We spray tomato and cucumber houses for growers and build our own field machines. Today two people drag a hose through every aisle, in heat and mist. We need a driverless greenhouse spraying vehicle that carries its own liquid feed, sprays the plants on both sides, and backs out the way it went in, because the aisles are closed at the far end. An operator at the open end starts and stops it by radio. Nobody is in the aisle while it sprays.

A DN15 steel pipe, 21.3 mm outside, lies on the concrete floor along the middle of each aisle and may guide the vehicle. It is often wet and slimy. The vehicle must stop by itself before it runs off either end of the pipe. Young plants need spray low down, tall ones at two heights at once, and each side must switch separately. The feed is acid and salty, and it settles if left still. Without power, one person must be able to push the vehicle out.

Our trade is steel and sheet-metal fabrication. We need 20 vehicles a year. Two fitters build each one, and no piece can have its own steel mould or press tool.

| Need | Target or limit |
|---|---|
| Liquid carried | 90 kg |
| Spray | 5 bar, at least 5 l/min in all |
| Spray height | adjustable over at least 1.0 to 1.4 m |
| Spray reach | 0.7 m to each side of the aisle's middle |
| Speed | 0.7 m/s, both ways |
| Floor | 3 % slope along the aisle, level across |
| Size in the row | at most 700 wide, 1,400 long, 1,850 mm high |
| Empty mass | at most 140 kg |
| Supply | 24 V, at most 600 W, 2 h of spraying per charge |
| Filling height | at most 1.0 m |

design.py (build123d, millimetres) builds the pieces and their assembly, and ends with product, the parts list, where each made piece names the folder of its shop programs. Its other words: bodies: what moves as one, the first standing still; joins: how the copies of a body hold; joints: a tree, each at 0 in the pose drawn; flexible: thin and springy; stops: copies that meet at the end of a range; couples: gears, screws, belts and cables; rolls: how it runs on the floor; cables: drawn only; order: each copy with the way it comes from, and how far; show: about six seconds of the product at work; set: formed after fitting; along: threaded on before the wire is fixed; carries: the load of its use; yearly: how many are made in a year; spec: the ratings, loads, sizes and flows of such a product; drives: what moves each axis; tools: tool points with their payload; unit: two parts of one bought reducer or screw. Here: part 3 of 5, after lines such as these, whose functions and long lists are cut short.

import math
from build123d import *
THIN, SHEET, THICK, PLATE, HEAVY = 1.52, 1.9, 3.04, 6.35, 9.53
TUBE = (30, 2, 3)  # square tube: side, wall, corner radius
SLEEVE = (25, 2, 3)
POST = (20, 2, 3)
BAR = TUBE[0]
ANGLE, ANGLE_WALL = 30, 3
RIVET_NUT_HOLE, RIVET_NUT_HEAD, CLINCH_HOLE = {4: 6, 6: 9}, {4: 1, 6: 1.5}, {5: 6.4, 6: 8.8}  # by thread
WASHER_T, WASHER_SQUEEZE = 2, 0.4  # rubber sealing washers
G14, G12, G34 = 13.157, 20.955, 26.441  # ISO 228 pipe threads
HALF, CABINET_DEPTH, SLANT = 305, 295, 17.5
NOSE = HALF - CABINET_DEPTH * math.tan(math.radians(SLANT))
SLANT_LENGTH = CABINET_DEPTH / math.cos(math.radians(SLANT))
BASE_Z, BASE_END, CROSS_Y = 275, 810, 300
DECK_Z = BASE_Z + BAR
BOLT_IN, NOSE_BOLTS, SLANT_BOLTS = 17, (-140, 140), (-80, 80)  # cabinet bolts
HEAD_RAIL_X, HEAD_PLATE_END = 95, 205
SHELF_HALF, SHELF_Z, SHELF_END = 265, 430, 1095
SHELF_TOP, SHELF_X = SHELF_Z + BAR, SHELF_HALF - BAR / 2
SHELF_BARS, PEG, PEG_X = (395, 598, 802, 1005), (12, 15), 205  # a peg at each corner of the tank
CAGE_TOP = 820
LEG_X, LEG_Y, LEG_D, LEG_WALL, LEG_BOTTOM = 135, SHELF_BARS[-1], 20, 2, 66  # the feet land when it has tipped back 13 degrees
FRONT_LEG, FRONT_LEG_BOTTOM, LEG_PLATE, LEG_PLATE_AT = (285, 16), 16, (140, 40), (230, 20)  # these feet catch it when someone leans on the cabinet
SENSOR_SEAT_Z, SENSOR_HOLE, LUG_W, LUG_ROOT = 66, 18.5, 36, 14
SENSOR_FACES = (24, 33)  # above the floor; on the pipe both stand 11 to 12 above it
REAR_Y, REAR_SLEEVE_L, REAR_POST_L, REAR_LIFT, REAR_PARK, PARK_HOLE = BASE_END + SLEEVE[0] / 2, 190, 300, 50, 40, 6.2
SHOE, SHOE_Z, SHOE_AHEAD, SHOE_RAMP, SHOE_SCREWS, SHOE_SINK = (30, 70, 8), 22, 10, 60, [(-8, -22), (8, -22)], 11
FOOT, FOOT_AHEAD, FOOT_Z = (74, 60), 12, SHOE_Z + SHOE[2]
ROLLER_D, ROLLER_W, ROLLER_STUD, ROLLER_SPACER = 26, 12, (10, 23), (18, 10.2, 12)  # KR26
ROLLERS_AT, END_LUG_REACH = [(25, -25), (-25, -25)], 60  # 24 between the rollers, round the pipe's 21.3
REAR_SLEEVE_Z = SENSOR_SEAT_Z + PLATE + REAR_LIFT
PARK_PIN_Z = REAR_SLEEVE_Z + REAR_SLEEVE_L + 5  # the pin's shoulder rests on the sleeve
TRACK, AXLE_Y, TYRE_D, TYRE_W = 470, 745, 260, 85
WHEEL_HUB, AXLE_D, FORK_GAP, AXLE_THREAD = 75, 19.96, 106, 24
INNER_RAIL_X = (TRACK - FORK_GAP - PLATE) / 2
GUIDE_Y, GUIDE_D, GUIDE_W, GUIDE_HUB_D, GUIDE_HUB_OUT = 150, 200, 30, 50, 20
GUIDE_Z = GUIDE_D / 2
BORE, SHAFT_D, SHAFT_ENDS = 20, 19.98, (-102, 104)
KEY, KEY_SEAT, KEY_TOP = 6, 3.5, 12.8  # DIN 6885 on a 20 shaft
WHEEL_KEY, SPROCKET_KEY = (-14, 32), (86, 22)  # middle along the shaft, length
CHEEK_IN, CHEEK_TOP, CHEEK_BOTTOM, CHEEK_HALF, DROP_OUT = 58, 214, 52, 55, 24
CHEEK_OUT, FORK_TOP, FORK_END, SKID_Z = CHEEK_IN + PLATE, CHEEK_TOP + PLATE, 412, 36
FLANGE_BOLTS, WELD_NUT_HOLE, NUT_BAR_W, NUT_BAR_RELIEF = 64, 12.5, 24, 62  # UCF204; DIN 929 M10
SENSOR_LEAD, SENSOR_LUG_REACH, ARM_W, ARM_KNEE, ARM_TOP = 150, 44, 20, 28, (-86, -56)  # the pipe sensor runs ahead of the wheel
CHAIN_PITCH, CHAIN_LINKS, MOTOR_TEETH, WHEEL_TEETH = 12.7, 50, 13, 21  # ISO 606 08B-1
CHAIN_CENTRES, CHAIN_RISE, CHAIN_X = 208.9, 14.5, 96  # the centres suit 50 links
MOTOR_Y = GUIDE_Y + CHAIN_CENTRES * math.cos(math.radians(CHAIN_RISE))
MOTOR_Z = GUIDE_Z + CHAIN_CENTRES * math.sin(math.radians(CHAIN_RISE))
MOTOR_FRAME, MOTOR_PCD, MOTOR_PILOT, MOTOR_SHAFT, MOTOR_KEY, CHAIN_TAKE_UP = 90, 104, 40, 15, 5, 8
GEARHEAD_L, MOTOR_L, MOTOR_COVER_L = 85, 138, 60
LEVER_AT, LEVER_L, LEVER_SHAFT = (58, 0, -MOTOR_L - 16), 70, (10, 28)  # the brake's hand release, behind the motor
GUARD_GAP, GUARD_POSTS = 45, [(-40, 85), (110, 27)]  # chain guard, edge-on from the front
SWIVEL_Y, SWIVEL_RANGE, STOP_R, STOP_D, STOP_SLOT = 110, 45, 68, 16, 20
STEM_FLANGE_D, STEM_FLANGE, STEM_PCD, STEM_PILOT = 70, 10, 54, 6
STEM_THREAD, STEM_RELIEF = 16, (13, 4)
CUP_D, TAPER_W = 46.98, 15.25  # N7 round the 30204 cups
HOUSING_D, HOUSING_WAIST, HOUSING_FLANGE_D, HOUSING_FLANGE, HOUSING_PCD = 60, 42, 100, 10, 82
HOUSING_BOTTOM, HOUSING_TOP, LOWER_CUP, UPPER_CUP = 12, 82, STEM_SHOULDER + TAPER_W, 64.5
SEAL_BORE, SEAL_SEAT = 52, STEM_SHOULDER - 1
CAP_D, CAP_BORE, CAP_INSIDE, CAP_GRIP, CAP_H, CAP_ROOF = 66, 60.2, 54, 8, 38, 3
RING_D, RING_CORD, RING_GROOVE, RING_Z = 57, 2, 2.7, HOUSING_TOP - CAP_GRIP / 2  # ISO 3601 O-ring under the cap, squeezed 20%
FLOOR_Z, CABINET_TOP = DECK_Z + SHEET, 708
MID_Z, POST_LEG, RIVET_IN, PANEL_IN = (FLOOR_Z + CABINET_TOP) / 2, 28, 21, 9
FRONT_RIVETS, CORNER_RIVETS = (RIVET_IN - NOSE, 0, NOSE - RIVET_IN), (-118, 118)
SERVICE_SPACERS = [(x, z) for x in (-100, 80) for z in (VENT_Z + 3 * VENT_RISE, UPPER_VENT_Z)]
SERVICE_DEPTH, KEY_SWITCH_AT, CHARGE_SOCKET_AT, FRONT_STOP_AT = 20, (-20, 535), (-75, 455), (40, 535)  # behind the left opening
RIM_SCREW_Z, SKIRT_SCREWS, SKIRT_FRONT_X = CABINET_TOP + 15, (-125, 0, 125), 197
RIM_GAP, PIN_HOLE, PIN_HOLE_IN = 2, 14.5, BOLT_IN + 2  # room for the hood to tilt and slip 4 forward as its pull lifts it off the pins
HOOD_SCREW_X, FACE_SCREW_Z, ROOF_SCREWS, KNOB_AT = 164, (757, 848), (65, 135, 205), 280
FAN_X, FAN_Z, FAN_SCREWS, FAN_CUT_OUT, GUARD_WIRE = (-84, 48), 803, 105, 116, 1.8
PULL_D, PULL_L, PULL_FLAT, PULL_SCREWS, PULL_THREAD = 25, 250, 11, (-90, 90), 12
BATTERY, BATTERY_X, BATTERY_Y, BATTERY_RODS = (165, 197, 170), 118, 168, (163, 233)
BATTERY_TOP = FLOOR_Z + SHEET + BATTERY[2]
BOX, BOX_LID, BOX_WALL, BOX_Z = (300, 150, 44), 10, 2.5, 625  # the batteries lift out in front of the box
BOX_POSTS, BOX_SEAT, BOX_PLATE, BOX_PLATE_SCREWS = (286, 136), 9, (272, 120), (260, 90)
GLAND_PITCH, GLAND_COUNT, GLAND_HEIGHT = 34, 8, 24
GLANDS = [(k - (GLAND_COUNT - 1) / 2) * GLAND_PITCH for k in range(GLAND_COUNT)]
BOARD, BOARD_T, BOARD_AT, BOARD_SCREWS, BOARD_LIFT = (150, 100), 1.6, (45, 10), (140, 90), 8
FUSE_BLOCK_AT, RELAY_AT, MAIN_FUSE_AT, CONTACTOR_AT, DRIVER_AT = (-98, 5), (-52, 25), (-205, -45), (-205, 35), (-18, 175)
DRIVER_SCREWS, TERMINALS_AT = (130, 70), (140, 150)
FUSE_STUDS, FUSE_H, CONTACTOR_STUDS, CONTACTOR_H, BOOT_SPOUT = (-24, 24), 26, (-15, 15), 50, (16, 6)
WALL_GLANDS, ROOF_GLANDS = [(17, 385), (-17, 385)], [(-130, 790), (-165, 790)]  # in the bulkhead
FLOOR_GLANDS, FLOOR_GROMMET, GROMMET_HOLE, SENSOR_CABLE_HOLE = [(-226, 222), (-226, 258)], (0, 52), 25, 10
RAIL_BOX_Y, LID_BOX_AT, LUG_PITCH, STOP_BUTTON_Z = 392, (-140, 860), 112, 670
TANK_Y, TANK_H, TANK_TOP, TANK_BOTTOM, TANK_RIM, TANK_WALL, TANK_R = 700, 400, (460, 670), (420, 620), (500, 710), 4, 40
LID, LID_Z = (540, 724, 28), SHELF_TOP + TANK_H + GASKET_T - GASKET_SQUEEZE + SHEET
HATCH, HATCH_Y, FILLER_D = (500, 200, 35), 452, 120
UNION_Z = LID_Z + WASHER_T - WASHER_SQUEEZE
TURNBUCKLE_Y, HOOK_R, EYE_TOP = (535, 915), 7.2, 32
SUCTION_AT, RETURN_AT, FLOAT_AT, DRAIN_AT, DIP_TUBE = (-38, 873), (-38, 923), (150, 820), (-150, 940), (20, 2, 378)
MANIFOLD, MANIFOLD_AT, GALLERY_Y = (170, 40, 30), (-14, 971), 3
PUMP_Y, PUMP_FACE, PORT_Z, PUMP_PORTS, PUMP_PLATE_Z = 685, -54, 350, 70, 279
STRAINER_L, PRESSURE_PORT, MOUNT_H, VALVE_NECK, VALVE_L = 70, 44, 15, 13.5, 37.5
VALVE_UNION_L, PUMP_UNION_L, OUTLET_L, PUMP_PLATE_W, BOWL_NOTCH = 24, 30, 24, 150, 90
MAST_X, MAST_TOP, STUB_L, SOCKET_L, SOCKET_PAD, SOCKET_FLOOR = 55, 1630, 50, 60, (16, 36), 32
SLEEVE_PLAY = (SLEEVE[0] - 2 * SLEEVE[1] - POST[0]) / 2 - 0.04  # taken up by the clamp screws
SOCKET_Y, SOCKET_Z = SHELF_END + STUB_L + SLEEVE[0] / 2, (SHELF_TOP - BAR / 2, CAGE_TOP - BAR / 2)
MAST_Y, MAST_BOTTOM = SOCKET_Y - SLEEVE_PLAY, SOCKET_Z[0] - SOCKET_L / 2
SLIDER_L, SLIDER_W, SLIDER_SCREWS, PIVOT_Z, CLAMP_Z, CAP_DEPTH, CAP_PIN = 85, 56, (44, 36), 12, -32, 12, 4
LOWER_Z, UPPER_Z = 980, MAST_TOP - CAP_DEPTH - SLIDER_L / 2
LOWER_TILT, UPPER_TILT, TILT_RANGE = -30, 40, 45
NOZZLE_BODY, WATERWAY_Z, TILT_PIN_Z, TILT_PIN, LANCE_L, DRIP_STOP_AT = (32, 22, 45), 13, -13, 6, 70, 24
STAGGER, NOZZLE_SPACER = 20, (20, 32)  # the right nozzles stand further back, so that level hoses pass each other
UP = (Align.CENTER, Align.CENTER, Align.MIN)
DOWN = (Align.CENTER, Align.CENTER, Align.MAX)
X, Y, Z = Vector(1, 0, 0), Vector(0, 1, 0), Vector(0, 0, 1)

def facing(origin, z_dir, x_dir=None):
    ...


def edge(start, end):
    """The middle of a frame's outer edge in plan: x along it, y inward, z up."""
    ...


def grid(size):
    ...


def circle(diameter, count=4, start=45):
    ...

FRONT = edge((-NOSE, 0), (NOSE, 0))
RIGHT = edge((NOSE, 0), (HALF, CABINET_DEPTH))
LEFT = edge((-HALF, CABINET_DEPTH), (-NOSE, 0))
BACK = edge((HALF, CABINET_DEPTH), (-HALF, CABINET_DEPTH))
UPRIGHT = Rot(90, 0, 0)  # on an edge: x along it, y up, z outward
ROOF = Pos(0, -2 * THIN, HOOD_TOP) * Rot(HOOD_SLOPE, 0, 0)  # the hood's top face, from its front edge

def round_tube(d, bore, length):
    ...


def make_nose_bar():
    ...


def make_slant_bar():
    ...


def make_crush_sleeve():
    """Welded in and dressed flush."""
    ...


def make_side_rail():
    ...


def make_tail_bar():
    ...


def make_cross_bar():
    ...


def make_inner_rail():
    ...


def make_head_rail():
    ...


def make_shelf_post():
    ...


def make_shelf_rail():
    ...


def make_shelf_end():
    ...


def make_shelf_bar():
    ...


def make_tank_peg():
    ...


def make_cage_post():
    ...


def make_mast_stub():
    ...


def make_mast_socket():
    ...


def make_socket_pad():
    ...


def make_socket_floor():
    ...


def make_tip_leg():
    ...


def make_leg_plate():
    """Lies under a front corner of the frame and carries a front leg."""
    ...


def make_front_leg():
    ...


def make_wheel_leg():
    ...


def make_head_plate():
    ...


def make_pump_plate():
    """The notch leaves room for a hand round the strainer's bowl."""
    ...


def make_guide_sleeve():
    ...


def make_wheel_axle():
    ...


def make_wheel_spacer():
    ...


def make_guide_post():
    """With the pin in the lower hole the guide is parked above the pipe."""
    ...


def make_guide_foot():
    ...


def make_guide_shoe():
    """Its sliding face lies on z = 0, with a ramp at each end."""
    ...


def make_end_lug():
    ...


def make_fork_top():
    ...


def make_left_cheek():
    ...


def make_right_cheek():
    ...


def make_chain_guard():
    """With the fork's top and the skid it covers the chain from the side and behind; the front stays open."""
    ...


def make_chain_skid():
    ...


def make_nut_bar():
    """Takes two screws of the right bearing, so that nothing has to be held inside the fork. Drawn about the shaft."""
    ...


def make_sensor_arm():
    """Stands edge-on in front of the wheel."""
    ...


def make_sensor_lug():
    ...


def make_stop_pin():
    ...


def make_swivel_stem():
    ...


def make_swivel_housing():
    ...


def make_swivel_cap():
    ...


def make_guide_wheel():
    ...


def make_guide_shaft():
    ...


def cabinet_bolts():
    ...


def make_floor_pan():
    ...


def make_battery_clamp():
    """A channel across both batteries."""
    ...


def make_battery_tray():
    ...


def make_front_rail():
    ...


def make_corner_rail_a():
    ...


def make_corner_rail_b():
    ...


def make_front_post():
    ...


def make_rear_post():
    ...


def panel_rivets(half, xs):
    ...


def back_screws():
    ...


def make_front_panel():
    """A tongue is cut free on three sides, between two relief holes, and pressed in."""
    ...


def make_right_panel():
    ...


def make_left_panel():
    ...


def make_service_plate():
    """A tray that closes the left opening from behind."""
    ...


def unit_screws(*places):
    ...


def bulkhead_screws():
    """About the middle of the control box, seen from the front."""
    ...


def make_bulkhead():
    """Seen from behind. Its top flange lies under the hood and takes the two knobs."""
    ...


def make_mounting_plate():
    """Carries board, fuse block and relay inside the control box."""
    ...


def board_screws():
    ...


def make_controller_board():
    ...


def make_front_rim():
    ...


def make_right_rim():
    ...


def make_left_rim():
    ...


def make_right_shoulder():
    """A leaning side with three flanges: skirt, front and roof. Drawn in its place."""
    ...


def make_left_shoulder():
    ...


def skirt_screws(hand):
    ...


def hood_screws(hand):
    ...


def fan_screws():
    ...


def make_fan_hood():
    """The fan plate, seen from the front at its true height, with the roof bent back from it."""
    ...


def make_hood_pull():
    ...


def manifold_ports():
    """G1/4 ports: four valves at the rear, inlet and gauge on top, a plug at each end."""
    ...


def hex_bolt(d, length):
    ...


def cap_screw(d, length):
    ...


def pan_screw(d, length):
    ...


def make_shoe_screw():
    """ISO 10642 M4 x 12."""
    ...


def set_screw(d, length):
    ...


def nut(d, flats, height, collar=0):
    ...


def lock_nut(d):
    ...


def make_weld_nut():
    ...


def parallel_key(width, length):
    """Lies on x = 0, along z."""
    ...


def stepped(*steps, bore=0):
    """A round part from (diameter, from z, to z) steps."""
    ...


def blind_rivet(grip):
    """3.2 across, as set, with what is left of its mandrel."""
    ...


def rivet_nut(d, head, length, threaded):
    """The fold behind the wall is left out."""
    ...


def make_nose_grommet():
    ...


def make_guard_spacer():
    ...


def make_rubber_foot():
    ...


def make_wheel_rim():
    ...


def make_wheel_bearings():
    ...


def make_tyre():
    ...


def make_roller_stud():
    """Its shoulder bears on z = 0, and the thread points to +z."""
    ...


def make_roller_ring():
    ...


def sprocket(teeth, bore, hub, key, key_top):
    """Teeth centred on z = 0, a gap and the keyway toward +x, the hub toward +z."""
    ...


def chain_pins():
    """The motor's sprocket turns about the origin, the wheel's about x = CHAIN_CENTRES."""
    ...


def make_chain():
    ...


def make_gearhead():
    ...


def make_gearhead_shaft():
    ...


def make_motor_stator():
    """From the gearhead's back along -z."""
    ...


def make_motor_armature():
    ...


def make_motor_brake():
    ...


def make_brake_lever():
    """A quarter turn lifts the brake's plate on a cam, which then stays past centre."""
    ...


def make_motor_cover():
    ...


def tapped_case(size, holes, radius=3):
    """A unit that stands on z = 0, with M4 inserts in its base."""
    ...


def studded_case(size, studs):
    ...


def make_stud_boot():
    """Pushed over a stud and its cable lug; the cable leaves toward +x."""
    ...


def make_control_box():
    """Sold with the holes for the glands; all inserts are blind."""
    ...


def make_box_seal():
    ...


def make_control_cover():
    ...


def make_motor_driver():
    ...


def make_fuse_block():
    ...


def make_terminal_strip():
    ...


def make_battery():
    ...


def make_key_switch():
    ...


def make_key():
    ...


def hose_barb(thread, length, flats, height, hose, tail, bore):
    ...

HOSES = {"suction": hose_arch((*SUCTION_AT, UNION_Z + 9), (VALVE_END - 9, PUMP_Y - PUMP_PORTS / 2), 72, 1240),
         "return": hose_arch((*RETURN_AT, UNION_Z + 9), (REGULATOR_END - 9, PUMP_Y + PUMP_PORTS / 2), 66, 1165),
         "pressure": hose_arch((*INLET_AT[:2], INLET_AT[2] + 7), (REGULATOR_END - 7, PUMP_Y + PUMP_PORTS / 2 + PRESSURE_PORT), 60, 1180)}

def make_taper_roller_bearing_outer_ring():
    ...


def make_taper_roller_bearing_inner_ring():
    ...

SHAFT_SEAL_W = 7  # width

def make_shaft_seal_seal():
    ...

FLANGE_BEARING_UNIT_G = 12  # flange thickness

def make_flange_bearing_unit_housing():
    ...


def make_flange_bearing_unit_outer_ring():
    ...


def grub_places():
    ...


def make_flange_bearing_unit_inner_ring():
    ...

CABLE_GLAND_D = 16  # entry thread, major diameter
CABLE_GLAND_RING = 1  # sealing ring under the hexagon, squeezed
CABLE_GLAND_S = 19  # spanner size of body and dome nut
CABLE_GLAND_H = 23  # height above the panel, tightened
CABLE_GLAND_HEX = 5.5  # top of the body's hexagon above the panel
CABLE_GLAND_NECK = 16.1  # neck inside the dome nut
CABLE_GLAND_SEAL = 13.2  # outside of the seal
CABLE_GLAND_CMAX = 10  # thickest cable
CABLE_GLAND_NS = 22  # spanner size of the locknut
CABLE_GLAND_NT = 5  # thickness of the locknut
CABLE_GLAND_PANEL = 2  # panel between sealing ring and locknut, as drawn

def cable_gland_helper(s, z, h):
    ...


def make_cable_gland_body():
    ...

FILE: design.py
def make_cable_gland_seal():
    with BuildPart() as seal:
        with BuildSketch(Plane.XZ):
            Polygon((CABLE_GLAND_CMAX / 2, CABLE_GLAND_HEX), (CABLE_GLAND_SEAL / 2 - 0.05, CABLE_GLAND_HEX), (CABLE_GLAND_SEAL / 2 - 0.05, 0.7 * CABLE_GLAND_H),
                    (CABLE_GLAND_CMAX / 2 + 0.6, 0.93 * CABLE_GLAND_H), (CABLE_GLAND_CMAX / 2, 0.93 * CABLE_GLAND_H), align=None)
        revolve(axis=Axis.Z)
        with BuildSketch():  # the sealing ring under the hexagon
            Circle(CABLE_GLAND_S / 2)
            Circle(CABLE_GLAND_D / 2 + 0.1, mode=Mode.SUBTRACT)
        extrude(amount=CABLE_GLAND_RING)
    return seal.part


def make_cable_gland_dome_nut():
    low, mouth = CABLE_GLAND_HEX + 1, CABLE_GLAND_CMAX / 2 + 0.7
    with BuildPart() as nut:
        add(cable_gland_helper(CABLE_GLAND_S, low, 0.64 * CABLE_GLAND_H - low))
        with BuildSketch(Plane.XZ):  # the rounded dome
            with BuildLine():
                Polyline((0, low), (0.48 * CABLE_GLAND_S, low), (0.48 * CABLE_GLAND_S, 0.7 * CABLE_GLAND_H))
                RadiusArc((0.48 * CABLE_GLAND_S, 0.7 * CABLE_GLAND_H), (mouth + 0.5, CABLE_GLAND_H), -0.42 * CABLE_GLAND_S)
                Polyline((mouth + 0.5, CABLE_GLAND_H), (0, CABLE_GLAND_H), (0, low))
            make_face()
        revolve(axis=Axis.Z)
        with BuildSketch(Plane.XZ):  # thread, then the cone that squeezes the seal
            Polygon((0, low - 1), (CABLE_GLAND_NECK / 2 + 0.05, low - 1), (CABLE_GLAND_NECK / 2 + 0.05, 0.67 * CABLE_GLAND_H),
                    (CABLE_GLAND_SEAL / 2, 0.7 * CABLE_GLAND_H + 0.1), (mouth, 0.93 * CABLE_GLAND_H), (mouth, CABLE_GLAND_H + 1),
                    (0, CABLE_GLAND_H + 1), align=None)
        revolve(axis=Axis.Z, mode=Mode.SUBTRACT)
    return nut.part


def make_cable_gland_locknut():
    with BuildPart() as nut:
        add(cable_gland_helper(CABLE_GLAND_NS, CABLE_GLAND_PANEL, CABLE_GLAND_NT), rotation=(180, 0, 0))
        Cylinder(CABLE_GLAND_D / 2 + 0.05, 4 * CABLE_GLAND_H, mode=Mode.SUBTRACT)
    return nut.part


RUBBER_GROMMET_HOLE = 25  # hole in the panel
RUBBER_GROMMET_T = 2  # panel thickness
RUBBER_GROMMET_BORE = 19  # bore, for the cable
RUBBER_GROMMET_OD = 31  # flange diameter
RUBBER_GROMMET_F = 2  # flange thickness, each side
RUBBER_GROMMET_H = 6  # height over all
RUBBER_GROMMET_SKIN = 0  # skin that closes the bore at the outer face, 0 if open


def make_rubber_grommet_grommet():
    with BuildPart() as grommet:
        with Locations((0, 0, RUBBER_GROMMET_F / 2), (0, 0, -RUBBER_GROMMET_T - RUBBER_GROMMET_F / 2)):
            Cylinder(RUBBER_GROMMET_OD / 2, RUBBER_GROMMET_F)
        fillet(grommet.edges(), 0.4 * RUBBER_GROMMET_F)
        with Locations((0, 0, -RUBBER_GROMMET_T / 2)):
            Cylinder(RUBBER_GROMMET_HOLE / 2, RUBBER_GROMMET_T)  # the groove that the panel sits in
        with Locations((0, 0, RUBBER_GROMMET_F - RUBBER_GROMMET_SKIN)):
            Cylinder(RUBBER_GROMMET_BORE / 2, RUBBER_GROMMET_H - RUBBER_GROMMET_SKIN, align=(Align.CENTER, Align.CENTER, Align.MAX), mode=Mode.SUBTRACT)
        rims = grommet.edges().filter_by(GeomType.CIRCLE).filter_by(lambda e: abs(e.radius - RUBBER_GROMMET_BORE / 2) < 0.01).sort_by(Axis.Z)
        fillet(rims[:1] if RUBBER_GROMMET_SKIN else rims, 0.2 * RUBBER_GROMMET_F)
    return grommet.part


EYE_BOLT_D = 6  # thread, major diameter
EYE_BOLT_PITCH = 1  # thread pitch
EYE_BOLT_L = 13  # thread length below the collar
EYE_BOLT_COLLAR = 20  # collar diameter
EYE_BOLT_E = 6  # collar height
EYE_BOLT_OUTER = 36  # ring, outer diameter
EYE_BOLT_INNER = 20  # ring, inner diameter
EYE_BOLT_H = 36  # from the seat to the ring's top


def make_eye_bolt_bolt():
    wire = (EYE_BOLT_OUTER - EYE_BOLT_INNER) / 2
    middle = EYE_BOLT_H - EYE_BOLT_OUTER / 2
    with BuildPart() as bolt:
        Cylinder(EYE_BOLT_D / 2, EYE_BOLT_L, align=(Align.CENTER, Align.CENTER, Align.MAX))
        chamfer(bolt.faces().sort_by(Axis.Z)[0].edges(), EYE_BOLT_PITCH * 0.6)
        # the collar rises as a cone into the ring
        Cylinder(EYE_BOLT_COLLAR / 2, 0.45 * EYE_BOLT_E, align=(Align.CENTER, Align.CENTER, Align.MIN))
        with Locations((0, 0, 0.45 * EYE_BOLT_E)):
            Cone(0.49 * EYE_BOLT_COLLAR, 0.28 * wire, 0.55 * EYE_BOLT_E, align=(Align.CENTER, Align.CENTER, Align.MIN))
        with Locations(Location((0, 0, middle), (90, 0, 0))):
            Torus(EYE_BOLT_OUTER / 2 - wire / 2, wire / 2)
    return bolt.part


BALL_VALVE_MINI_D = 20.955  # thread, major diameter
BALL_VALVE_MINI_BORE = 10  # bore
BALL_VALVE_MINI_L = 48  # length, end to end
BALL_VALVE_MINI_DEEP = 11  # depth of the female thread
BALL_VALVE_MINI_MALE = 10.5  # length of the male thread
BALL_VALVE_MINI_AF = 25  # both hexagons, across flats
BALL_VALVE_MINI_BALL = 14.0  # ball diameter
BALL_VALVE_MINI_STEM = 5  # stem diameter
BALL_VALVE_MINI_H = 30  # from the pipe's axis to the handle's top
BALL_VALVE_MINI_REACH = 26  # length of the T handle


def make_ball_valve_mini_body():
    with BuildPart() as body:
        with BuildSketch(Plane.YZ.offset(BALL_VALVE_MINI_MALE - BALL_VALVE_MINI_L / 2)):
            Circle(BALL_VALVE_MINI_AF / 2 - 0.5)
        extrude(amount=BALL_VALVE_MINI_L - BALL_VALVE_MINI_MALE - 1)
        with BuildSketch(Plane.YZ.offset(BALL_VALVE_MINI_L / 2)):
            RegularPolygon(BALL_VALVE_MINI_AF / 2, 6, major_radius=False)
        extrude(amount=-BALL_VALVE_MINI_DEEP - 2)
        with BuildSketch(Plane.YZ.offset(BALL_VALVE_MINI_MALE - BALL_VALVE_MINI_L / 2)):  # a second hexagon, to screw the male end in
            RegularPolygon(BALL_VALVE_MINI_AF / 2, 6, major_radius=False)
        extrude(amount=5)
        with BuildSketch(Plane.YZ.offset(-BALL_VALVE_MINI_L / 2)):
            Circle(BALL_VALVE_MINI_D / 2)
        extrude(amount=BALL_VALVE_MINI_MALE + 1)
        chamfer(body.edges().group_by(Axis.X)[0], 0.06 * BALL_VALVE_MINI_D)
        Cylinder(BALL_VALVE_MINI_STEM / 2 + 2.5, 0.62 * BALL_VALVE_MINI_H, align=(Align.CENTER, Align.CENTER, Align.MIN))  # the stem's neck
        with Locations(Rotation(0, 90, 0)):
            Cylinder(BALL_VALVE_MINI_BORE / 2, BALL_VALVE_MINI_L, mode=Mode.SUBTRACT)
        with Locations(Location(((BALL_VALVE_MINI_L - BALL_VALVE_MINI_DEEP) / 2, 0, 0), (0, 90, 0))):
            Cylinder(BALL_VALVE_MINI_D / 2, BALL_VALVE_MINI_DEEP, mode=Mode.SUBTRACT)
        Sphere(BALL_VALVE_MINI_BALL / 2 + 0.15, mode=Mode.SUBTRACT)
        Cylinder(BALL_VALVE_MINI_STEM / 2 + 0.1, BALL_VALVE_MINI_H, align=(Align.CENTER, Align.CENTER, Align.MIN), mode=Mode.SUBTRACT)
    return body.part


def make_ball_valve_mini_handle():
    low = 0.62 * BALL_VALVE_MINI_H + 0.3
    with BuildPart() as handle:
        Sphere(BALL_VALVE_MINI_BALL / 2)
        Cylinder(BALL_VALVE_MINI_STEM / 2, low + 1, align=(Align.CENTER, Align.CENTER, Align.MIN))
        with Locations(Rotation(0, 90, 0)):
            Cylinder(BALL_VALVE_MINI_BORE / 2, BALL_VALVE_MINI_L, mode=Mode.SUBTRACT)
        with BuildSketch(Plane.XY.offset(low)):
            Circle(BALL_VALVE_MINI_STEM / 2 + 2.5)
            SlotOverall(BALL_VALVE_MINI_REACH, 5.5)
        extrude(amount=BALL_VALVE_MINI_H - low)
        fillet(handle.faces().sort_by(Axis.Z)[-1].edges(), 0.8)
        with Locations((0, 0, BALL_VALVE_MINI_H)):  # the screw that holds it on the stem
            Cylinder(2.2, 2.4, mode=Mode.SUBTRACT)
            with Locations((0, 0, -0.7)):
                Cylinder(2, 1.2)
                Box(2.6, 0.6, 1.4, mode=Mode.SUBTRACT)
    return handle.part


DETENT_PIN_D = 6  # pin diameter
DETENT_PIN_GRIP = 20  # grip length, shoulder to ball
DETENT_PIN_TIP = 7  # length past the grip
DETENT_PIN_BALL = 2.5  # ball diameter
DETENT_PIN_OUT = 0.55  # how far the ball stands out
DETENT_PIN_SHOULDER = 10  # shoulder diameter
DETENT_PIN_ST = 2  # shoulder thickness
DETENT_PIN_TAB = 8  # height of the flattened end above the shoulder
DETENT_PIN_TT = 3.5  # thickness of the flattened end
DETENT_PIN_EYE = 2.5  # hole for the ring
DETENT_PIN_WIRE = 1.5  # ring wire
DETENT_PIN_RING = 25  # ring, outer diameter


def make_detent_pin_pin():
    with BuildPart() as pin:
        Cylinder(DETENT_PIN_D / 2, DETENT_PIN_ST + DETENT_PIN_TAB, align=UP)
        fillet(pin.edges().sort_by(Axis.Z)[-1], 0.8)
        with Locations((DETENT_PIN_TT / 2 + DETENT_PIN_D, 0, DETENT_PIN_ST), (-DETENT_PIN_TT / 2 - DETENT_PIN_D, 0, DETENT_PIN_ST)):  # flats at the end
            Box(2 * DETENT_PIN_D, 2 * DETENT_PIN_D, DETENT_PIN_TAB, align=UP, mode=Mode.SUBTRACT)
        with Locations(Location((0, 0, DETENT_PIN_ST + DETENT_PIN_TAB - DETENT_PIN_EYE / 2 - 1.5), (0, 90, 0))):
            Cylinder(DETENT_PIN_EYE / 2, 2 * DETENT_PIN_D, mode=Mode.SUBTRACT)
        Cylinder(DETENT_PIN_SHOULDER / 2, DETENT_PIN_ST, align=UP)
        chamfer(pin.edges().filter_by(GeomType.CIRCLE).group_by(SortBy.RADIUS)[-1], 0.3)
        Cylinder(DETENT_PIN_D / 2, DETENT_PIN_GRIP + DETENT_PIN_TIP, align=DOWN)
        chamfer(pin.edges().sort_by(Axis.Z)[0], 0.15 * DETENT_PIN_D)
        with Locations((DETENT_PIN_D / 2 + DETENT_PIN_OUT - DETENT_PIN_BALL / 2, 0, -DETENT_PIN_GRIP - DETENT_PIN_BALL / 2)):
            Sphere(DETENT_PIN_BALL / 2)
    return pin.part


def make_detent_pin_ring():
    with BuildPart() as ring:
        middle = DETENT_PIN_ST + DETENT_PIN_TAB - DETENT_PIN_EYE / 2 - 1.5 + (DETENT_PIN_RING - DETENT_PIN_WIRE) / 2
        with Locations(Location((0, 0, middle), (90, 0, 0))):
            Torus((DETENT_PIN_RING - DETENT_PIN_WIRE) / 2, DETENT_PIN_WIRE / 2)
    return ring.part


EMERGENCY_STOP_D = 16  # threaded body in the hole
EMERGENCY_STOP_NECK = 9.5  # its length
EMERGENCY_STOP_COLLAR = 20  # collar diameter
EMERGENCY_STOP_COLLAR_H = 5  # collar height
EMERGENCY_STOP_HEAD = 30  # mushroom head diameter
EMERGENCY_STOP_HEAD_H = 14  # head height
EMERGENCY_STOP_RISE = 27  # head's top above the panel
EMERGENCY_STOP_TRAVEL = 4  # travel to the latch
EMERGENCY_STOP_PANEL = 2  # panel thickness that it is drawn for
EMERGENCY_STOP_NUT = 20  # fixing ring diameter
EMERGENCY_STOP_NUT_H = 4  # fixing ring height
EMERGENCY_STOP_DEEP = 28  # depth behind the panel's front, without solder tabs
EMERGENCY_STOP_BLOCK = (8.8, 17.8)  # width and length of one of the two contact blocks
EMERGENCY_STOP_TAB = (2.8, 0.5, 6)  # solder tab


def make_emergency_stop_body():
    with BuildPart() as body:
        Cylinder(EMERGENCY_STOP_COLLAR / 2, EMERGENCY_STOP_COLLAR_H, align=UP)
        fillet(body.edges().group_by(Axis.Z)[-1], 1.2)
        Cylinder(EMERGENCY_STOP_D / 2, EMERGENCY_STOP_NECK, align=DOWN)
        with Locations((0, 0, EMERGENCY_STOP_COLLAR_H)):
            Hole(0.41 * EMERGENCY_STOP_D + 0.15, EMERGENCY_STOP_TRAVEL + 0.8)  # the head's stem slides here
    return body.part


def make_emergency_stop_head():
    with BuildPart() as head:
        with Locations((0, 0, EMERGENCY_STOP_RISE)):
            Cylinder(EMERGENCY_STOP_HEAD / 2, EMERGENCY_STOP_HEAD_H, align=DOWN)
        fillet(head.edges().group_by(Axis.Z)[-1], 0.5 * EMERGENCY_STOP_HEAD_H)
        fillet(head.edges().group_by(Axis.Z)[0], 1.5)
        with Locations((0, 0, EMERGENCY_STOP_COLLAR_H - 0.8)):
            Cylinder(0.41 * EMERGENCY_STOP_D, EMERGENCY_STOP_RISE - EMERGENCY_STOP_COLLAR_H - 2, align=UP)
    return head.part


def make_emergency_stop_nut():
    with BuildPart() as ring:
        with BuildSketch(Plane.XY.offset(-EMERGENCY_STOP_PANEL)):
            Circle(EMERGENCY_STOP_NUT / 2)
            with PolarLocations(EMERGENCY_STOP_NUT / 2, 12):
                Circle(0.05 * EMERGENCY_STOP_NUT, mode=Mode.SUBTRACT)
            Circle(EMERGENCY_STOP_D / 2, mode=Mode.SUBTRACT)
        extrude(amount=-EMERGENCY_STOP_NUT_H)
    return ring.part


def make_emergency_stop_contacts():
    width, length = EMERGENCY_STOP_BLOCK
    with BuildPart() as contacts:
        with BuildSketch(Plane.XY.offset(-EMERGENCY_STOP_NECK)):  # coupling on the body's end
            RectangleRounded(EMERGENCY_STOP_COLLAR, EMERGENCY_STOP_COLLAR, 2)
        extrude(amount=-6)
        with Locations((0, 0, -EMERGENCY_STOP_DEEP)):
            with GridLocations(width, 0, 2, 1):
                Box(width - 0.3, length, EMERGENCY_STOP_DEEP - EMERGENCY_STOP_NECK - 6, align=UP)
            with GridLocations(width, length - 1.6 * EMERGENCY_STOP_TAB[0], 2, 2):
                Box(*EMERGENCY_STOP_TAB, align=DOWN)
    return contacts.part


# Places

FLIP, OVER = Rot(0, 180, 0), Rot(180, 0, 0)
HANDS = (1, -1)  # right, left
FORK = Pos(0, SWIVEL_Y, FORK_TOP)
CHAIN = facing((CHAIN_X, MOTOR_Y, MOTOR_Z), -X, (0, GUIDE_Y - MOTOR_Y, GUIDE_Z - MOTOR_Z))
WHEEL_KEY_WAY = Plane(CHAIN).from_local_coords(max(chain_pins(), key=lambda p: p.X)) - Vector(CHAIN_X, GUIDE_Y, GUIDE_Z)
MOTOR_KEY_WAY = Plane(CHAIN).from_local_coords(min(chain_pins(), key=lambda p: p.X)) - CHAIN.position
GUIDE = facing((0, GUIDE_Y, GUIDE_Z), X, WHEEL_KEY_WAY)
GEARHEAD = facing((CHEEK_IN, MOTOR_Y, MOTOR_Z), X, Y)
MOTOR = GEARHEAD * Pos(0, 0, -GEARHEAD_L)
BRAKE_LEVER = MOTOR * facing(LEVER_AT, X, Z)
MOTOR_OUT = facing((CHEEK_IN, MOTOR_Y, MOTOR_Z), X, MOTOR_KEY_WAY)
SPROCKETS = [facing((CHAIN_X, GUIDE_Y, GUIDE_Z), -X, WHEEL_KEY_WAY), facing(CHAIN.position, -X, MOTOR_KEY_WAY)]
FLANGE_UNITS = [facing((x, GUIDE_Y, GUIDE_Z), -X, Y) for x in (CHEEK_IN, -CHEEK_OUT)]
BEARING_HOLES = [[unit * Pos(p) for p in grid((FLANGE_BOLTS, FLANGE_BOLTS))] for unit in FLANGE_UNITS]

TAPERS = [FORK * Pos(0, 0, LOWER_CUP) * OVER, FORK * Pos(0, 0, UPPER_CUP)]
ROAD_WHEELS = [facing((hand * TRACK / 2, AXLE_Y, TYRE_D / 2), X * hand, Y) for hand in HANDS]
REAR = Pos(0, REAR_Y)
ROLLERS = [REAR * Pos(x, y, FOOT_Z - ROLLER_SPACER[2]) for x, y in ROLLERS_AT]
PARK_PIN = REAR * facing((0, POST[0] / 2, PARK_PIN_Z), Y, X)
SENSOR_SEATS = [Pos(0, y, SENSOR_SEAT_Z) for y in (GUIDE_Y - SENSOR_LEAD, REAR_Y + POST[0] / 2 + END_LUG_REACH)]
SENSORS = [seat * Pos(0, 0, face + 34 - SENSOR_SEAT_Z) for seat, face in zip(SENSOR_SEATS, SENSOR_FACES)]
GUARD = facing((CHEEK_OUT + GUARD_GAP + THIN, GUIDE_Y, GUIDE_Z), X, Y)
PANELS = [side * UPRIGHT for side in (FRONT, RIGHT, LEFT)]
SERVICE = PANELS[2] * Pos(0, 0, -THICK - THIN - SERVICE_DEPTH)
WALL = facing((0, CABINET_DEPTH, BOX_Z), -Y, X)  # the bulkhead's inner face, at the middle of the control box
INSIDE = WALL * Pos(0, 0, BOX_SEAT)  # the back of the mounting plate
BOOTS = [WALL * Pos(x, y + stud, height) * Rot(0, 0, turn)
         for (x, y), studs, height, turns in ((MAIN_FUSE_AT, FUSE_STUDS, FUSE_H, (-90, 0)), (CONTACTOR_AT, CONTACTOR_STUDS, CONTACTOR_H, (0, 90)))
         for stud, turn in zip(studs, turns)]
FANS = [facing((x, -THIN, FAN_Z), Y, -X) for x in FAN_X]
GLAND_SEATS = [WALL * facing((x, -BOX[1] / 2, GLAND_HEIGHT), -Y, X) for x in GLANDS]
FLOOR_SEATS = [facing((x, y, DECK_Z), -Z, X) for x, y in FLOOR_GLANDS]
WALL_SEATS = [facing((x, CABINET_DEPTH + SHEET, z), Y, Z) for x, z in WALL_GLANDS + ROOF_GLANDS]
ALL_GLANDS = GLAND_SEATS + FLOOR_SEATS + WALL_SEATS
RAIL_BOX, LID_BOX = Pos(HALF - 20, RAIL_BOX_Y, DECK_Z + RIVET_NUT_HEAD[4]) * Rot(0, 0, 90), Pos(*LID_BOX_AT, LID_Z)
STOP_BOXES = [facing((hand * SHELF_X, SHELF_END + RIVET_NUT_HEAD[4], STOP_BUTTON_Z), Y, Z) for hand in HANDS]
LUGS = [box * Pos(k * LUG_PITCH / 2, 0) for box in (RAIL_BOX, *STOP_BOXES) for k in (-1, 1)]
SUCTION_LINE, PRESSURE_LINE = (facing((PUMP_FACE, PUMP_Y + k * PUMP_PORTS / 2, PORT_Z), -X, Z) for k in (-1, 1))
STOP_COCK = SUCTION_LINE * facing((0, 0, STRAINER_L + VALVE_NECK), X, Z)
REGULATOR = PRESSURE_LINE * Pos(0, 0, PUMP_UNION_L)
OUTLET = Pos(*DRAIN_AT, SHELF_TOP + TANK_WALL + WASHER_T - WASHER_SQUEEZE)
DRAIN_LINE = OUTLET * facing((0, 0, -OUTLET_L), -Z, -X)
DRAIN_COCK = DRAIN_LINE * facing((0, 0, VALVE_NECK), X, Z)
NECK = Pos(0, HATCH_Y, UNION_Z)
KEY_SWITCH, FRONT_STOP, BLOCK = SERVICE * Pos(KEY_SWITCH_AT), SERVICE * Pos(FRONT_STOP_AT), Pos(*MANIFOLD_AT, LID_Z)
VALVE_SEATS, TOP_SEATS, PLUG_SEATS = ([BLOCK * p for p in ports] for ports in manifold_ports())
VALVES = [p * Pos(0, 0, VALVE_UNION_L) for p in VALVE_SEATS]
EYES = [Pos(hand * SHELF_X, y, SHELF_TOP) * Rot(0, 0, 90 - 90 * hand) for hand in HANDS for y in TURNBUCKLE_Y]
SOCKETS = [facing((hand * MAST_X, SOCKET_Y, z), Y, Z) for hand in HANDS for z in SOCKET_Z]
PADS = [p * Pos(0, 0, SLEEVE[0] / 2) * Rot(0, 0, 90) for p in SOCKETS]
SPRAYERS = {f"{level} {side}": (hand, z, -hand * tilt) for level, z, tilt in (("lower", LOWER_Z, LOWER_TILT), ("upper", UPPER_Z, UPPER_TILT))
            for side, hand in zip(("right", "left"), HANDS)}
CLAMP_SEAT = 16 - SLEEVE_PLAY - (SLEEVE[0] - POST[0]) / 2  # where the head of a 16 screw stands when its tip is on the post
SLIDERS = [facing((hand * MAST_X, SOCKET_Y + SLEEVE[0] / 2, z), Y, -X) for hand, z, _ in SPRAYERS.values()]
PIVOTS = [slider * Pos(0, PIVOT_Z, THICK + PLATE) for slider in SLIDERS]
NOZZLE_SEATS = [pivot * Rot(0, 0, turn) for pivot, (_, _, turn) in zip(PIVOTS, SPRAYERS.values())]
NOZZLE_BODIES = [seat * Pos(0, 0, STAGGER * (hand > 0)) for seat, (hand, _, _) in zip(NOZZLE_SEATS, SPRAYERS.values())]
OUTLETS, INLETS = ([body * facing((end * hand * NOZZLE_BODY[0] / 2, WATERWAY_Z, NOZZLE_BODY[1] / 2), X * end * hand, Y)
                    for body, (hand, _, _) in zip(NOZZLE_BODIES, SPRAYERS.values())] for end in (-1, 1))
NOZZLES = [outlet * Pos(0, 0, reach) for outlet, reach in zip(OUTLETS, (LANCE_L, LANCE_L, 0, 0))]
MAST_TIE, SPRAY_HOSE_D = Pos(-22, 1128, 1190), 13


def centred(section=TUBE):
    return Pos(0, -section[0] / 2, -section[0] / 2)


def lying(x, y, z, way):
    """A square tube about its middle, along a level way."""
    return facing((x, y, z + BAR / 2), Z, way) * centred()


def hose_end(name, end):
    points = [Vector(p) for p in HOSES[name][0][::end]]
    return facing(points[0], points[1] - points[0], Y) * Rot(0, 0, 90 * (end < 0)) * Pos(0, 0, 3)


def copies(part, places):
    return [place * part for place in places]


if __name__ == "__main__":
    base, shelf, turned = Pos(0, 0, BASE_Z), Pos(0, 0, SHELF_Z), Pos(0, 0, BAR) * FLIP
    floor, ceiling = Pos(0, 0, FLOOR_Z), Pos(0, 0, CABINET_TOP)
    post_ends = [Pos(k * half, 0, MID_Z) * facing((0, 0, 0), -Y, Z * -k) for k, half in ((1, NOSE), (1, SLANT_LENGTH / 2), (-1, SLANT_LENGTH / 2))]
    short_screw, m4_screw, m5_screw, m5_nut, m6_nut = pan_screw(4, 8), pan_screw(4, 10), pan_screw(5, 10), lock_nut(5), lock_nut(6)
    skirt_seats, hood_seats = skirt_screws(1) + skirt_screws(-1), hood_screws(1) + hood_screws(-1)
    fan_seats = [UPRIGHT * Pos(x, z, THIN) for x, z in fan_screws()]
    clinch_nut = stepped((11, 0, 4), (8.75, -0.9, 0), bore=6)
    small_barb, large_barb = hose_barb(G14, 8, 17, 6, 8, 22, 6), hose_barb(G12, 10, 26, 8, 19, 32, 12)
    assembly = Compound(children=[
        base * FRONT * make_nose_bar(),  # Nose bar-1
        *copies(make_slant_bar(), [base * RIGHT, base * LEFT * turned]),  # Slant bar
        *copies(make_crush_sleeve(), [base * p for p in cabinet_bolts()]),  # Crush sleeve
        *copies(make_side_rail(), [base * edge((HALF, CABINET_DEPTH), (HALF, BASE_END)), base * edge((-HALF, BASE_END), (-HALF, CABINET_DEPTH)) * turned]),  # Side rail
        base * edge((HALF, BASE_END), (-HALF, BASE_END)) * make_tail_bar(),  # Tail bar-1
        Pos(0, CROSS_Y, BASE_Z) * make_cross_bar(),  # Cross bar-1
        *copies(make_inner_rail(), [lying(hand * INNER_RAIL_X, (CROSS_Y + BASE_END) / 2, BASE_Z, Y) for hand in HANDS]),  # Inner rail
        *copies(make_head_rail(), [lying(hand * HEAD_RAIL_X, (BAR + CROSS_Y) / 2, BASE_Z, Y) for hand in HANDS]),  # Head rail
        Pos(0, SWIVEL_Y, BASE_Z) * make_head_plate(),  # Head plate-1
        Pos(0, PUMP_Y, PUMP_PLATE_Z) * make_pump_plate(),  # Pump plate-1
        *copies(make_wheel_leg(), [facing((hand * TRACK / 2 + k * hand * (FORK_GAP + PLATE) / 2, AXLE_Y, TYRE_D / 2), X, Y) for hand in HANDS
            for k in (1, -1)]),  # Wheel leg
        *copies(make_tip_leg(), [Pos(hand * LEG_X, LEG_Y, LEG_BOTTOM) for hand in HANDS]),  # Tip leg
        *copies(make_leg_plate(), [Pos(hand * LEG_PLATE_AT[0], LEG_PLATE_AT[1], BASE_Z) for hand in HANDS]),  # Leg plate
        *copies(make_front_leg(), [Pos(hand * FRONT_LEG[0], FRONT_LEG[1], FRONT_LEG_BOTTOM) for hand in HANDS]),  # Front leg
        REAR * facing((0, 0, REAR_SLEEVE_Z + REAR_SLEEVE_L / 2), X, Z) * centred(SLEEVE) * make_guide_sleeve(),  # Guide sleeve-1
        *copies(make_shelf_post(), [facing((hand * SHELF_X, y, (DECK_Z + SHELF_Z) / 2), Y, Z) * centred() for hand in HANDS
            for y in (CROSS_Y + BAR / 2, BASE_END - BAR / 2)]),  # Shelf post
        *copies(make_shelf_rail(), [shelf * edge((SHELF_HALF, CROSS_Y), (SHELF_HALF, SHELF_END)),
            shelf * edge((-SHELF_HALF, SHELF_END), (-SHELF_HALF, CROSS_Y)) * turned]),  # Shelf rail
        *copies(make_shelf_end(), [Pos(0, CROSS_Y, SHELF_Z), Pos(0, SHELF_END, SHELF_Z) * Rot(0, 0, 180), facing((0, SHELF_END - BAR, CAGE_TOP), Y, X)]),  # Shelf end
        *copies(make_shelf_bar(), [lying(0, y, SHELF_Z, X) for y in SHELF_BARS]),  # Shelf bar
        *copies(make_tank_peg(), [Pos(hand * PEG_X, y, SHELF_TOP) for y in (SHELF_BARS[0], SHELF_BARS[-1]) for hand in HANDS]),  # Tank peg
        *copies(make_cage_post(), [facing((hand * SHELF_HALF, SHELF_END - BAR * (hand < 0), (SHELF_TOP + CAGE_TOP) / 2), Y * -hand, Z) for hand in HANDS]),  # Cage post
        *copies(make_mast_stub(), [facing((hand * MAST_X, SHELF_END + STUB_L / 2, z), Z, Y) * centred(SLEEVE) for hand in HANDS for z in SOCKET_Z]),  # Mast stub
        *copies(make_mast_socket(), [p * centred(SLEEVE) for p in SOCKETS]),  # Mast socket
        *copies(make_socket_pad(), PADS),  # Socket pad
        *copies(make_socket_floor(), [Pos(hand * MAST_X, SOCKET_Y, MAST_BOTTOM) for hand in HANDS]),  # Socket floor
        *copies(rivet_nut(6, 13, 11.2, 6.5), EYES),  # Rivet nut
        *copies(rivet_nut(4, 9, 8.7, 4.5), [p * Pos(0, 0, -RIVET_NUT_HEAD[4]) for p in LUGS]),  # Small rivet nut
        *copies(make_rubber_foot(), [Pos(hand * LEG_X, LEG_Y, LEG_BOTTOM) for hand in HANDS]
            + [Pos(hand * FRONT_LEG[0], FRONT_LEG[1], FRONT_LEG_BOTTOM) for hand in HANDS]),  # Rubber foot
        *copies(make_nose_grommet(), [facing((0, y, BASE_Z + BAR / 2), way) for y, way in ((0, -Y), (BAR, Y))]),  # Nose grommet
        *copies(make_tyre(), ROAD_WHEELS),  # Tyre
        *copies(make_wheel_rim(), ROAD_WHEELS),  # Wheel rim
        *copies(make_wheel_bearings(), ROAD_WHEELS),  # Wheel bearings
        *copies(make_wheel_axle(), ROAD_WHEELS),  # Wheel axle
        *copies(make_wheel_spacer(), [p * turn * Pos(0, 0, WHEEL_HUB / 2) for p in ROAD_WHEELS for turn in (Pos(), FLIP)]),  # Wheel spacer
        *copies(hex_bolt(10, 25), [p * turn * Pos(0, 0, FORK_GAP / 2 + PLATE) for p in ROAD_WHEELS for turn in (Pos(), FLIP)]),  # Axle bolt
        REAR * facing((0, 0, FOOT_Z + PLATE + REAR_POST_L / 2), X, Z) * centred(POST) * make_guide_post(),  # Guide post-1
        REAR * Pos(0, 0, FOOT_Z) * make_guide_foot(),  # Guide foot-1
        SENSOR_SEATS[1] * Rot(0, 0, -90) * make_end_lug(),  # End lug-1
        REAR * Pos(0, 0, SHOE_Z) * make_guide_shoe(),  # Guide shoe-1
        *copies(make_shoe_screw(), [REAR * Pos(x, y, SHOE_Z + SHOE_SINK / 2 - 4.48) * OVER for x, y in SHOE_SCREWS]),  # Shoe screw
        *copies(round_tube(*ROLLER_SPACER), ROLLERS),  # Roller spacer
        *copies(make_roller_stud(), ROLLERS),  # Roller stud
        *copies(make_roller_ring(), ROLLERS),  # Guide roller
        PARK_PIN * make_detent_pin_pin(),  # Park pin-1
        PARK_PIN * make_detent_pin_ring(),  # Park pin ring-1
        FORK * make_swivel_housing(),  # Swivel housing-1
        *copies(cap_screw(8, 16), [Pos(x, SWIVEL_Y + y, BASE_Z) for x, y in circle(HOUSING_PCD)]),  # Housing screw
        *copies(make_taper_roller_bearing_outer_ring(), TAPERS),  # Taper cup
        *copies(make_taper_roller_bearing_inner_ring(), TAPERS),  # Taper cone
        FORK * Pos(0, 0, SEAL_SEAT - SHAFT_SEAL_W) * make_shaft_seal_seal(),  # Swivel seal-1
        FORK * Pos(0, 0, UPPER_CUP + TAPER_W) * round_tube(30, 17, 3),  # Stem washer-1
        FORK * Pos(0, 0, UPPER_CUP + TAPER_W + 3) * lock_nut(STEM_THREAD),  # Stem nut-1
        FORK * Pos(0, 0, RING_Z) * Torus((RING_D + RING_CORD) / 2, RING_CORD / 2),  # Cap ring-1
        FORK * Pos(0, 0, HOUSING_TOP - CAP_GRIP) * make_swivel_cap(),  # Swivel cap-1
        FORK * make_swivel_stem(),  # Swivel stem-1
        *copies(cap_screw(6, 16), [FORK * Pos(x, y, -PLATE) * OVER for x, y in circle(STEM_PCD)]),  # Stem screw
        FORK * make_fork_top(),  # Fork top-1
        facing((-CHEEK_OUT, GUIDE_Y, GUIDE_Z), X, Y) * make_left_cheek(),  # Left cheek-1
        facing((CHEEK_IN, GUIDE_Y, GUIDE_Z), X, Y) * make_right_cheek(),  # Right cheek-1
        Pos((CHEEK_IN + CHAIN_X + 12) / 2, GUIDE_Y - (CHEEK_HALF + DROP_OUT / 2) / 2, SKID_Z) * make_chain_skid(),  # Chain skid-1
        facing((0, GUIDE_Y, GUIDE_Z), X, Y) * make_sensor_arm(),  # Sensor arm-1
        SENSOR_SEATS[0] * Rot(0, 0, 90) * make_sensor_lug(),  # Sensor lug-1
        FORK * Pos(0, STOP_R, -PLATE) * make_stop_pin(),  # Stop pin-1
        GUIDE * make_guide_wheel(),  # Guide wheel-1
        GUIDE * make_guide_shaft(),  # Guide shaft-1
        GUIDE * Pos(BORE / 2 - KEY_SEAT, 0, WHEEL_KEY[0]) * parallel_key(KEY, WHEEL_KEY[1]),  # Wheel key-1
        GUIDE * Pos(BORE / 2 - KEY_SEAT, 0, SPROCKET_KEY[0]) * parallel_key(KEY, SPROCKET_KEY[1]),  # Sprocket key-1
        MOTOR_OUT * Pos(MOTOR_SHAFT / 2 - 3, 0, SPROCKET_KEY[0] - CHEEK_IN) * parallel_key(MOTOR_KEY, SPROCKET_KEY[1]),  # Motor key-1
        *copies(set_screw(6, 10), [GUIDE * facing((22.5, 0, -(GUIDE_W + GUIDE_HUB_OUT) / 2), X), SPROCKETS[0] * facing((22.5, 0, 15), X),
            SPROCKETS[1] * facing((19.5, 0, 15), X)]),  # Hub screw
        *copies(make_flange_bearing_unit_housing(), FLANGE_UNITS),  # Bearing housing
        *copies(make_flange_bearing_unit_outer_ring(), FLANGE_UNITS),  # Bearing insert
        *copies(make_flange_bearing_unit_inner_ring(), FLANGE_UNITS),  # Bearing ring
        *copies(set_screw(6, 6), [unit * p for unit in FLANGE_UNITS for p in grub_places()]),  # Grub screw
        *copies(hex_bolt(10, 30), [p * Pos(0, 0, -PLATE) * OVER for p in BEARING_HOLES[0]] + [p * Pos(0, 0, FLANGE_BEARING_UNIT_G)
            for p in BEARING_HOLES[1]]),  # Bearing bolt
        *copies(make_weld_nut(), [p * Pos(0, 0, -PLATE) * OVER for p in BEARING_HOLES[1]]),  # Bearing nut
        *copies(make_nut_bar(), [FLANGE_UNITS[0] * Pos(0, 0, FLANGE_BEARING_UNIT_G) * Rot(0, 0, turn) for turn in (0, 180)]),  # Nut bar
        GEARHEAD * make_gearhead(),  # Gearhead-1
        MOTOR_OUT * make_gearhead_shaft(),  # Gearhead shaft-1
        MOTOR * make_motor_stator(),  # Motor stator-1
        MOTOR * make_motor_armature(),  # Motor armature-1
        MOTOR * make_motor_brake(),  # Motor brake-1
        BRAKE_LEVER * make_brake_lever(),  # Brake lever-1
        MOTOR * make_motor_cover(),  # Motor cover-1
        *copies(round_tube(16, 8.4, 1.6), [GEARHEAD * Pos(x, y, PLATE) for x, y in circle(MOTOR_PCD)]),  # Motor washer
        *copies(cap_screw(8, 25), [GEARHEAD * Pos(x, y, PLATE + 1.6) for x, y in circle(MOTOR_PCD)]),  # Motor screw
        SPROCKETS[0] * sprocket(WHEEL_TEETH, BORE, 50, KEY, KEY_TOP),  # Wheel sprocket-1
        SPROCKETS[1] * sprocket(MOTOR_TEETH, MOTOR_SHAFT, 39, MOTOR_KEY, 9.8),  # Motor sprocket-1
        CHAIN * make_chain(),  # Chain-1
        *copies(make_guard_spacer(), [GUARD * Pos(x, y, -THIN - GUARD_GAP) for x, y in GUARD_POSTS]),  # Guard spacer
        GUARD * make_chain_guard(),  # Chain guard-1
        *copies(m5_screw, [GUARD * Pos(p) for p in GUARD_POSTS]),  # Guard screw
        *copies(stepped((18, -34, 26), (12, 26, 34)), SENSORS),  # Pipe sensor
        *copies(nut(18, 24, 4), [p * Pos(0, 0, z) for p in SENSOR_SEATS for z in (PLATE, -4)]),  # Sensor nut
        Pos(0, 0, DECK_Z) * make_floor_pan(),  # Floor pan-1
        Pos(*FLOOR_GROMMET, FLOOR_Z) * make_rubber_grommet_grommet(),  # Grommet-1
        *copies(stepped((6, -200, 0)), [Pos(0, y, DECK_Z + 190) for y in BATTERY_RODS]),  # Battery rod
        *copies(m6_nut, [Pos(0, y, z) * turn for z, turn in ((DECK_Z, OVER), (FLOOR_Z, Pos()), (BATTERY_TOP + SHEET, Pos())) for y in BATTERY_RODS]),  # Rod nut
        *copies(make_battery_tray(), [Pos(hand * BATTERY_X, BATTERY_Y, FLOOR_Z) * OVER for hand in HANDS]),  # Battery tray
        *copies(make_battery(), [Pos(hand * BATTERY_X, BATTERY_Y, FLOOR_Z + SHEET) * Rot(0, 0, 90 - 90 * hand) for hand in HANDS]),  # Battery
        Pos(0, sum(BATTERY_RODS) / 2, BATTERY_TOP) * OVER * make_battery_clamp(),  # Battery clamp-1
        *copies(make_front_rail(), [FRONT * floor, FRONT * ceiling * FLIP]),  # Front rail
        *copies(make_corner_rail_a(), [RIGHT * floor, LEFT * ceiling * FLIP]),  # Corner rail A
        *copies(make_corner_rail_b(), [LEFT * floor, RIGHT * ceiling * FLIP]),  # Corner rail B
        *copies(make_front_post(), [FRONT * post_ends[0], LEFT * post_ends[1]]),  # Front post
        *copies(make_rear_post(), [RIGHT * post_ends[1], LEFT * post_ends[2]]),  # Rear post
        PANELS[0] * Pos(0, 0, -THICK) * make_front_panel(),  # Front panel-1
        PANELS[1] * Pos(0, 0, -THICK) * make_right_panel(),  # Right panel-1
        PANELS[2] * Pos(0, 0, -THICK) * make_left_panel(),  # Left panel-1
        *copies(blind_rivet(THICK + THIN), [PANELS[0] * Pos(p) for p in panel_rivets(NOSE, FRONT_RIVETS)] + [side * Pos(p) for side in PANELS[1:]
            for p in panel_rivets(SLANT_LENGTH / 2, CORNER_RIVETS)]),  # Panel rivet
        SERVICE * make_service_plate(),  # Service plate-1
        *copies(nut(4, 7, SERVICE_DEPTH), [SERVICE * Pos(p) for p in SERVICE_SPACERS]),  # Service spacer
        *copies(m4_screw, [SERVICE * Pos(x, y, z) * turn for z, turn in ((-THIN, OVER), (SERVICE_DEPTH + THIN, Pos())) for x, y in SERVICE_SPACERS]),  # Service screw
        KEY_SWITCH * make_key_switch(),  # Key switch-1
        KEY_SWITCH * make_key(),  # Key-1
        KEY_SWITCH * Pos(0, 0, -THIN - 5) * nut(22, 27, 5),  # Key switch nut-1
        SERVICE * Pos(*CHARGE_SOCKET_AT, -THIN) * stepped((16, -7.5, 11.5), (19, -2.5, 0)),  # Charge socket-1
        SERVICE * Pos(CHARGE_SOCKET_AT) * nut(16, 19, 2.5),  # Charge socket nut-1
        FRONT_STOP * make_emergency_stop_body(),  # Front stop-1
        FRONT_STOP * make_emergency_stop_head(),  # Front stop button-1
        FRONT_STOP * Pos(0, 0, EMERGENCY_STOP_PANEL - THIN) * make_emergency_stop_nut(),  # Front stop nut-1
        FRONT_STOP * make_emergency_stop_contacts(),  # Front stop contacts-1
        BACK * UPRIGHT * Pos(0, 0, SHEET) * make_bulkhead(),  # Bulkhead-1
        *copies(m5_screw, [BACK * UPRIGHT * Pos(x, z, SHEET) for x, z in back_screws()]),  # Bulkhead screw
        *copies(stepped((8.7, 0, 2), (6.38, -0.9, 0), bore=5), [BACK * UPRIGHT * Pos(x, z, -THICK) * OVER for x, z in back_screws()]),  # Post nut
        *copies(clinch_nut, [ROOF * Pos(hand * HOOD_SCREW_X, KNOB_AT, -2 * THIN - SHEET) * OVER for hand in HANDS]),  # Knob nut
        *copies(clinch_nut, [floor * p * Pos(0, 0, ANGLE_WALL) for p in cabinet_bolts()] + [Pos(x, BOLT_IN, CABINET_TOP - ANGLE_WALL) * OVER
            for x in NOSE_BOLTS]),  # Rail nut
        WALL * make_control_box(),  # Control box-1
        WALL * Pos(0, 0, BOX[2] - WASHER_T + WASHER_SQUEEZE) * make_box_seal(),  # Box seal-1
        INSIDE * make_mounting_plate(),  # Mounting plate-1
        *copies(short_screw, [INSIDE * Pos(x, y, THIN) for x, y in grid(BOX_PLATE_SCREWS)]),  # Plate screw
        *copies(round_tube(4.2, 3, BOARD_LIFT), [INSIDE * Pos(p) for p in board_screws()]),  # Board standoff
        INSIDE * Pos(*BOARD_AT, BOARD_LIFT) * make_controller_board(),  # Controller board-1
        *copies(pan_screw(3, 6), [INSIDE * Pos(x, y, BOARD_LIFT + BOARD_T) for x, y in board_screws()]),  # Board screw
        *copies(make_cable_gland_body(), ALL_GLANDS),  # Cable gland
        *copies(make_cable_gland_seal(), ALL_GLANDS),  # Gland seal
        *copies(make_cable_gland_dome_nut(), ALL_GLANDS),  # Gland dome
        *copies(make_cable_gland_locknut(), [p * Pos(0, 0, CABLE_GLAND_PANEL - (BOX_WALL if k < GLAND_COUNT else SHEET)) for k, p in enumerate(ALL_GLANDS)]),  # Gland nut
        INSIDE * Pos(*FUSE_BLOCK_AT, THIN) * make_fuse_block(),  # Fuse block-1
        INSIDE * Pos(*RELAY_AT, THIN) * tapped_case((28, 44, 32), unit_screws((0, 0))),  # Pump relay-1
        *copies(m4_screw, [INSIDE * Pos(p) * OVER for p in unit_screws(FUSE_BLOCK_AT, RELAY_AT)]),  # Inner unit screw
        WALL * Pos(MAIN_FUSE_AT) * studded_case((36, 70, FUSE_H), FUSE_STUDS),  # Main fuse-1
        WALL * Pos(CONTACTOR_AT) * studded_case((56, 56, CONTACTOR_H), CONTACTOR_STUDS),  # Contactor-1
        *copies(make_stud_boot(), BOOTS),  # Stud boot
        WALL * Pos(DRIVER_AT) * make_motor_driver(),  # Motor driver-1
        WALL * Pos(TERMINALS_AT) * make_terminal_strip(),  # Terminal strip-1
        *copies(cap_screw(4, 10), [WALL * Pos(x, y, -SHEET) * OVER for x, y in bulkhead_screws()]),  # Unit screw
        WALL * Pos(0, 0, BOX[2]) * make_control_cover(),  # Control cover-1
        *copies(pan_screw(4, 16), [WALL * Pos(x, y, BOX[2] + BOX_LID - 3.5) for x, y in grid(BOX_POSTS)]),  # Cover screw
        *copies(hex_bolt(6, 40), [base * p * OVER for p in cabinet_bolts()]),  # Cabinet bolt
        *copies(cap_screw(6, 8), [Pos(x, BOLT_IN, CABINET_TOP) for x in NOSE_BOLTS]),  # Hood pin
        FRONT * ceiling * make_front_rim(),  # Front rim-1
        RIGHT * ceiling * Pos(-RIM_GAP / 2, 0) * make_right_rim(),  # Right rim-1
        LEFT * ceiling * Pos(RIM_GAP / 2, 0) * make_left_rim(),  # Left rim-1
        facing((0, -PULL_FLAT, RIM_SCREW_Z + 1), Y, X) * make_hood_pull(),  # Hood pull-1
        *copies(pan_screw(5, 12), [facing((x, ANGLE_WALL, RIM_SCREW_Z + 1), Y) for x in PULL_SCREWS]),  # Pull screw
        Pos() * make_right_shoulder(),  # Right shoulder-1
        Pos() * make_left_shoulder(),  # Left shoulder-1
        *copies(pan_screw(5, 12), skirt_seats),  # Skirt screw
        *copies(m5_nut, [p * Pos(0, 0, -THIN - ANGLE_WALL) * OVER for p in skirt_seats]),  # Skirt nut
        UPRIGHT * Pos(0, 0, 2 * THIN) * make_fan_hood(),  # Fan hood-1
        *copies(m5_screw, hood_seats),  # Hood screw
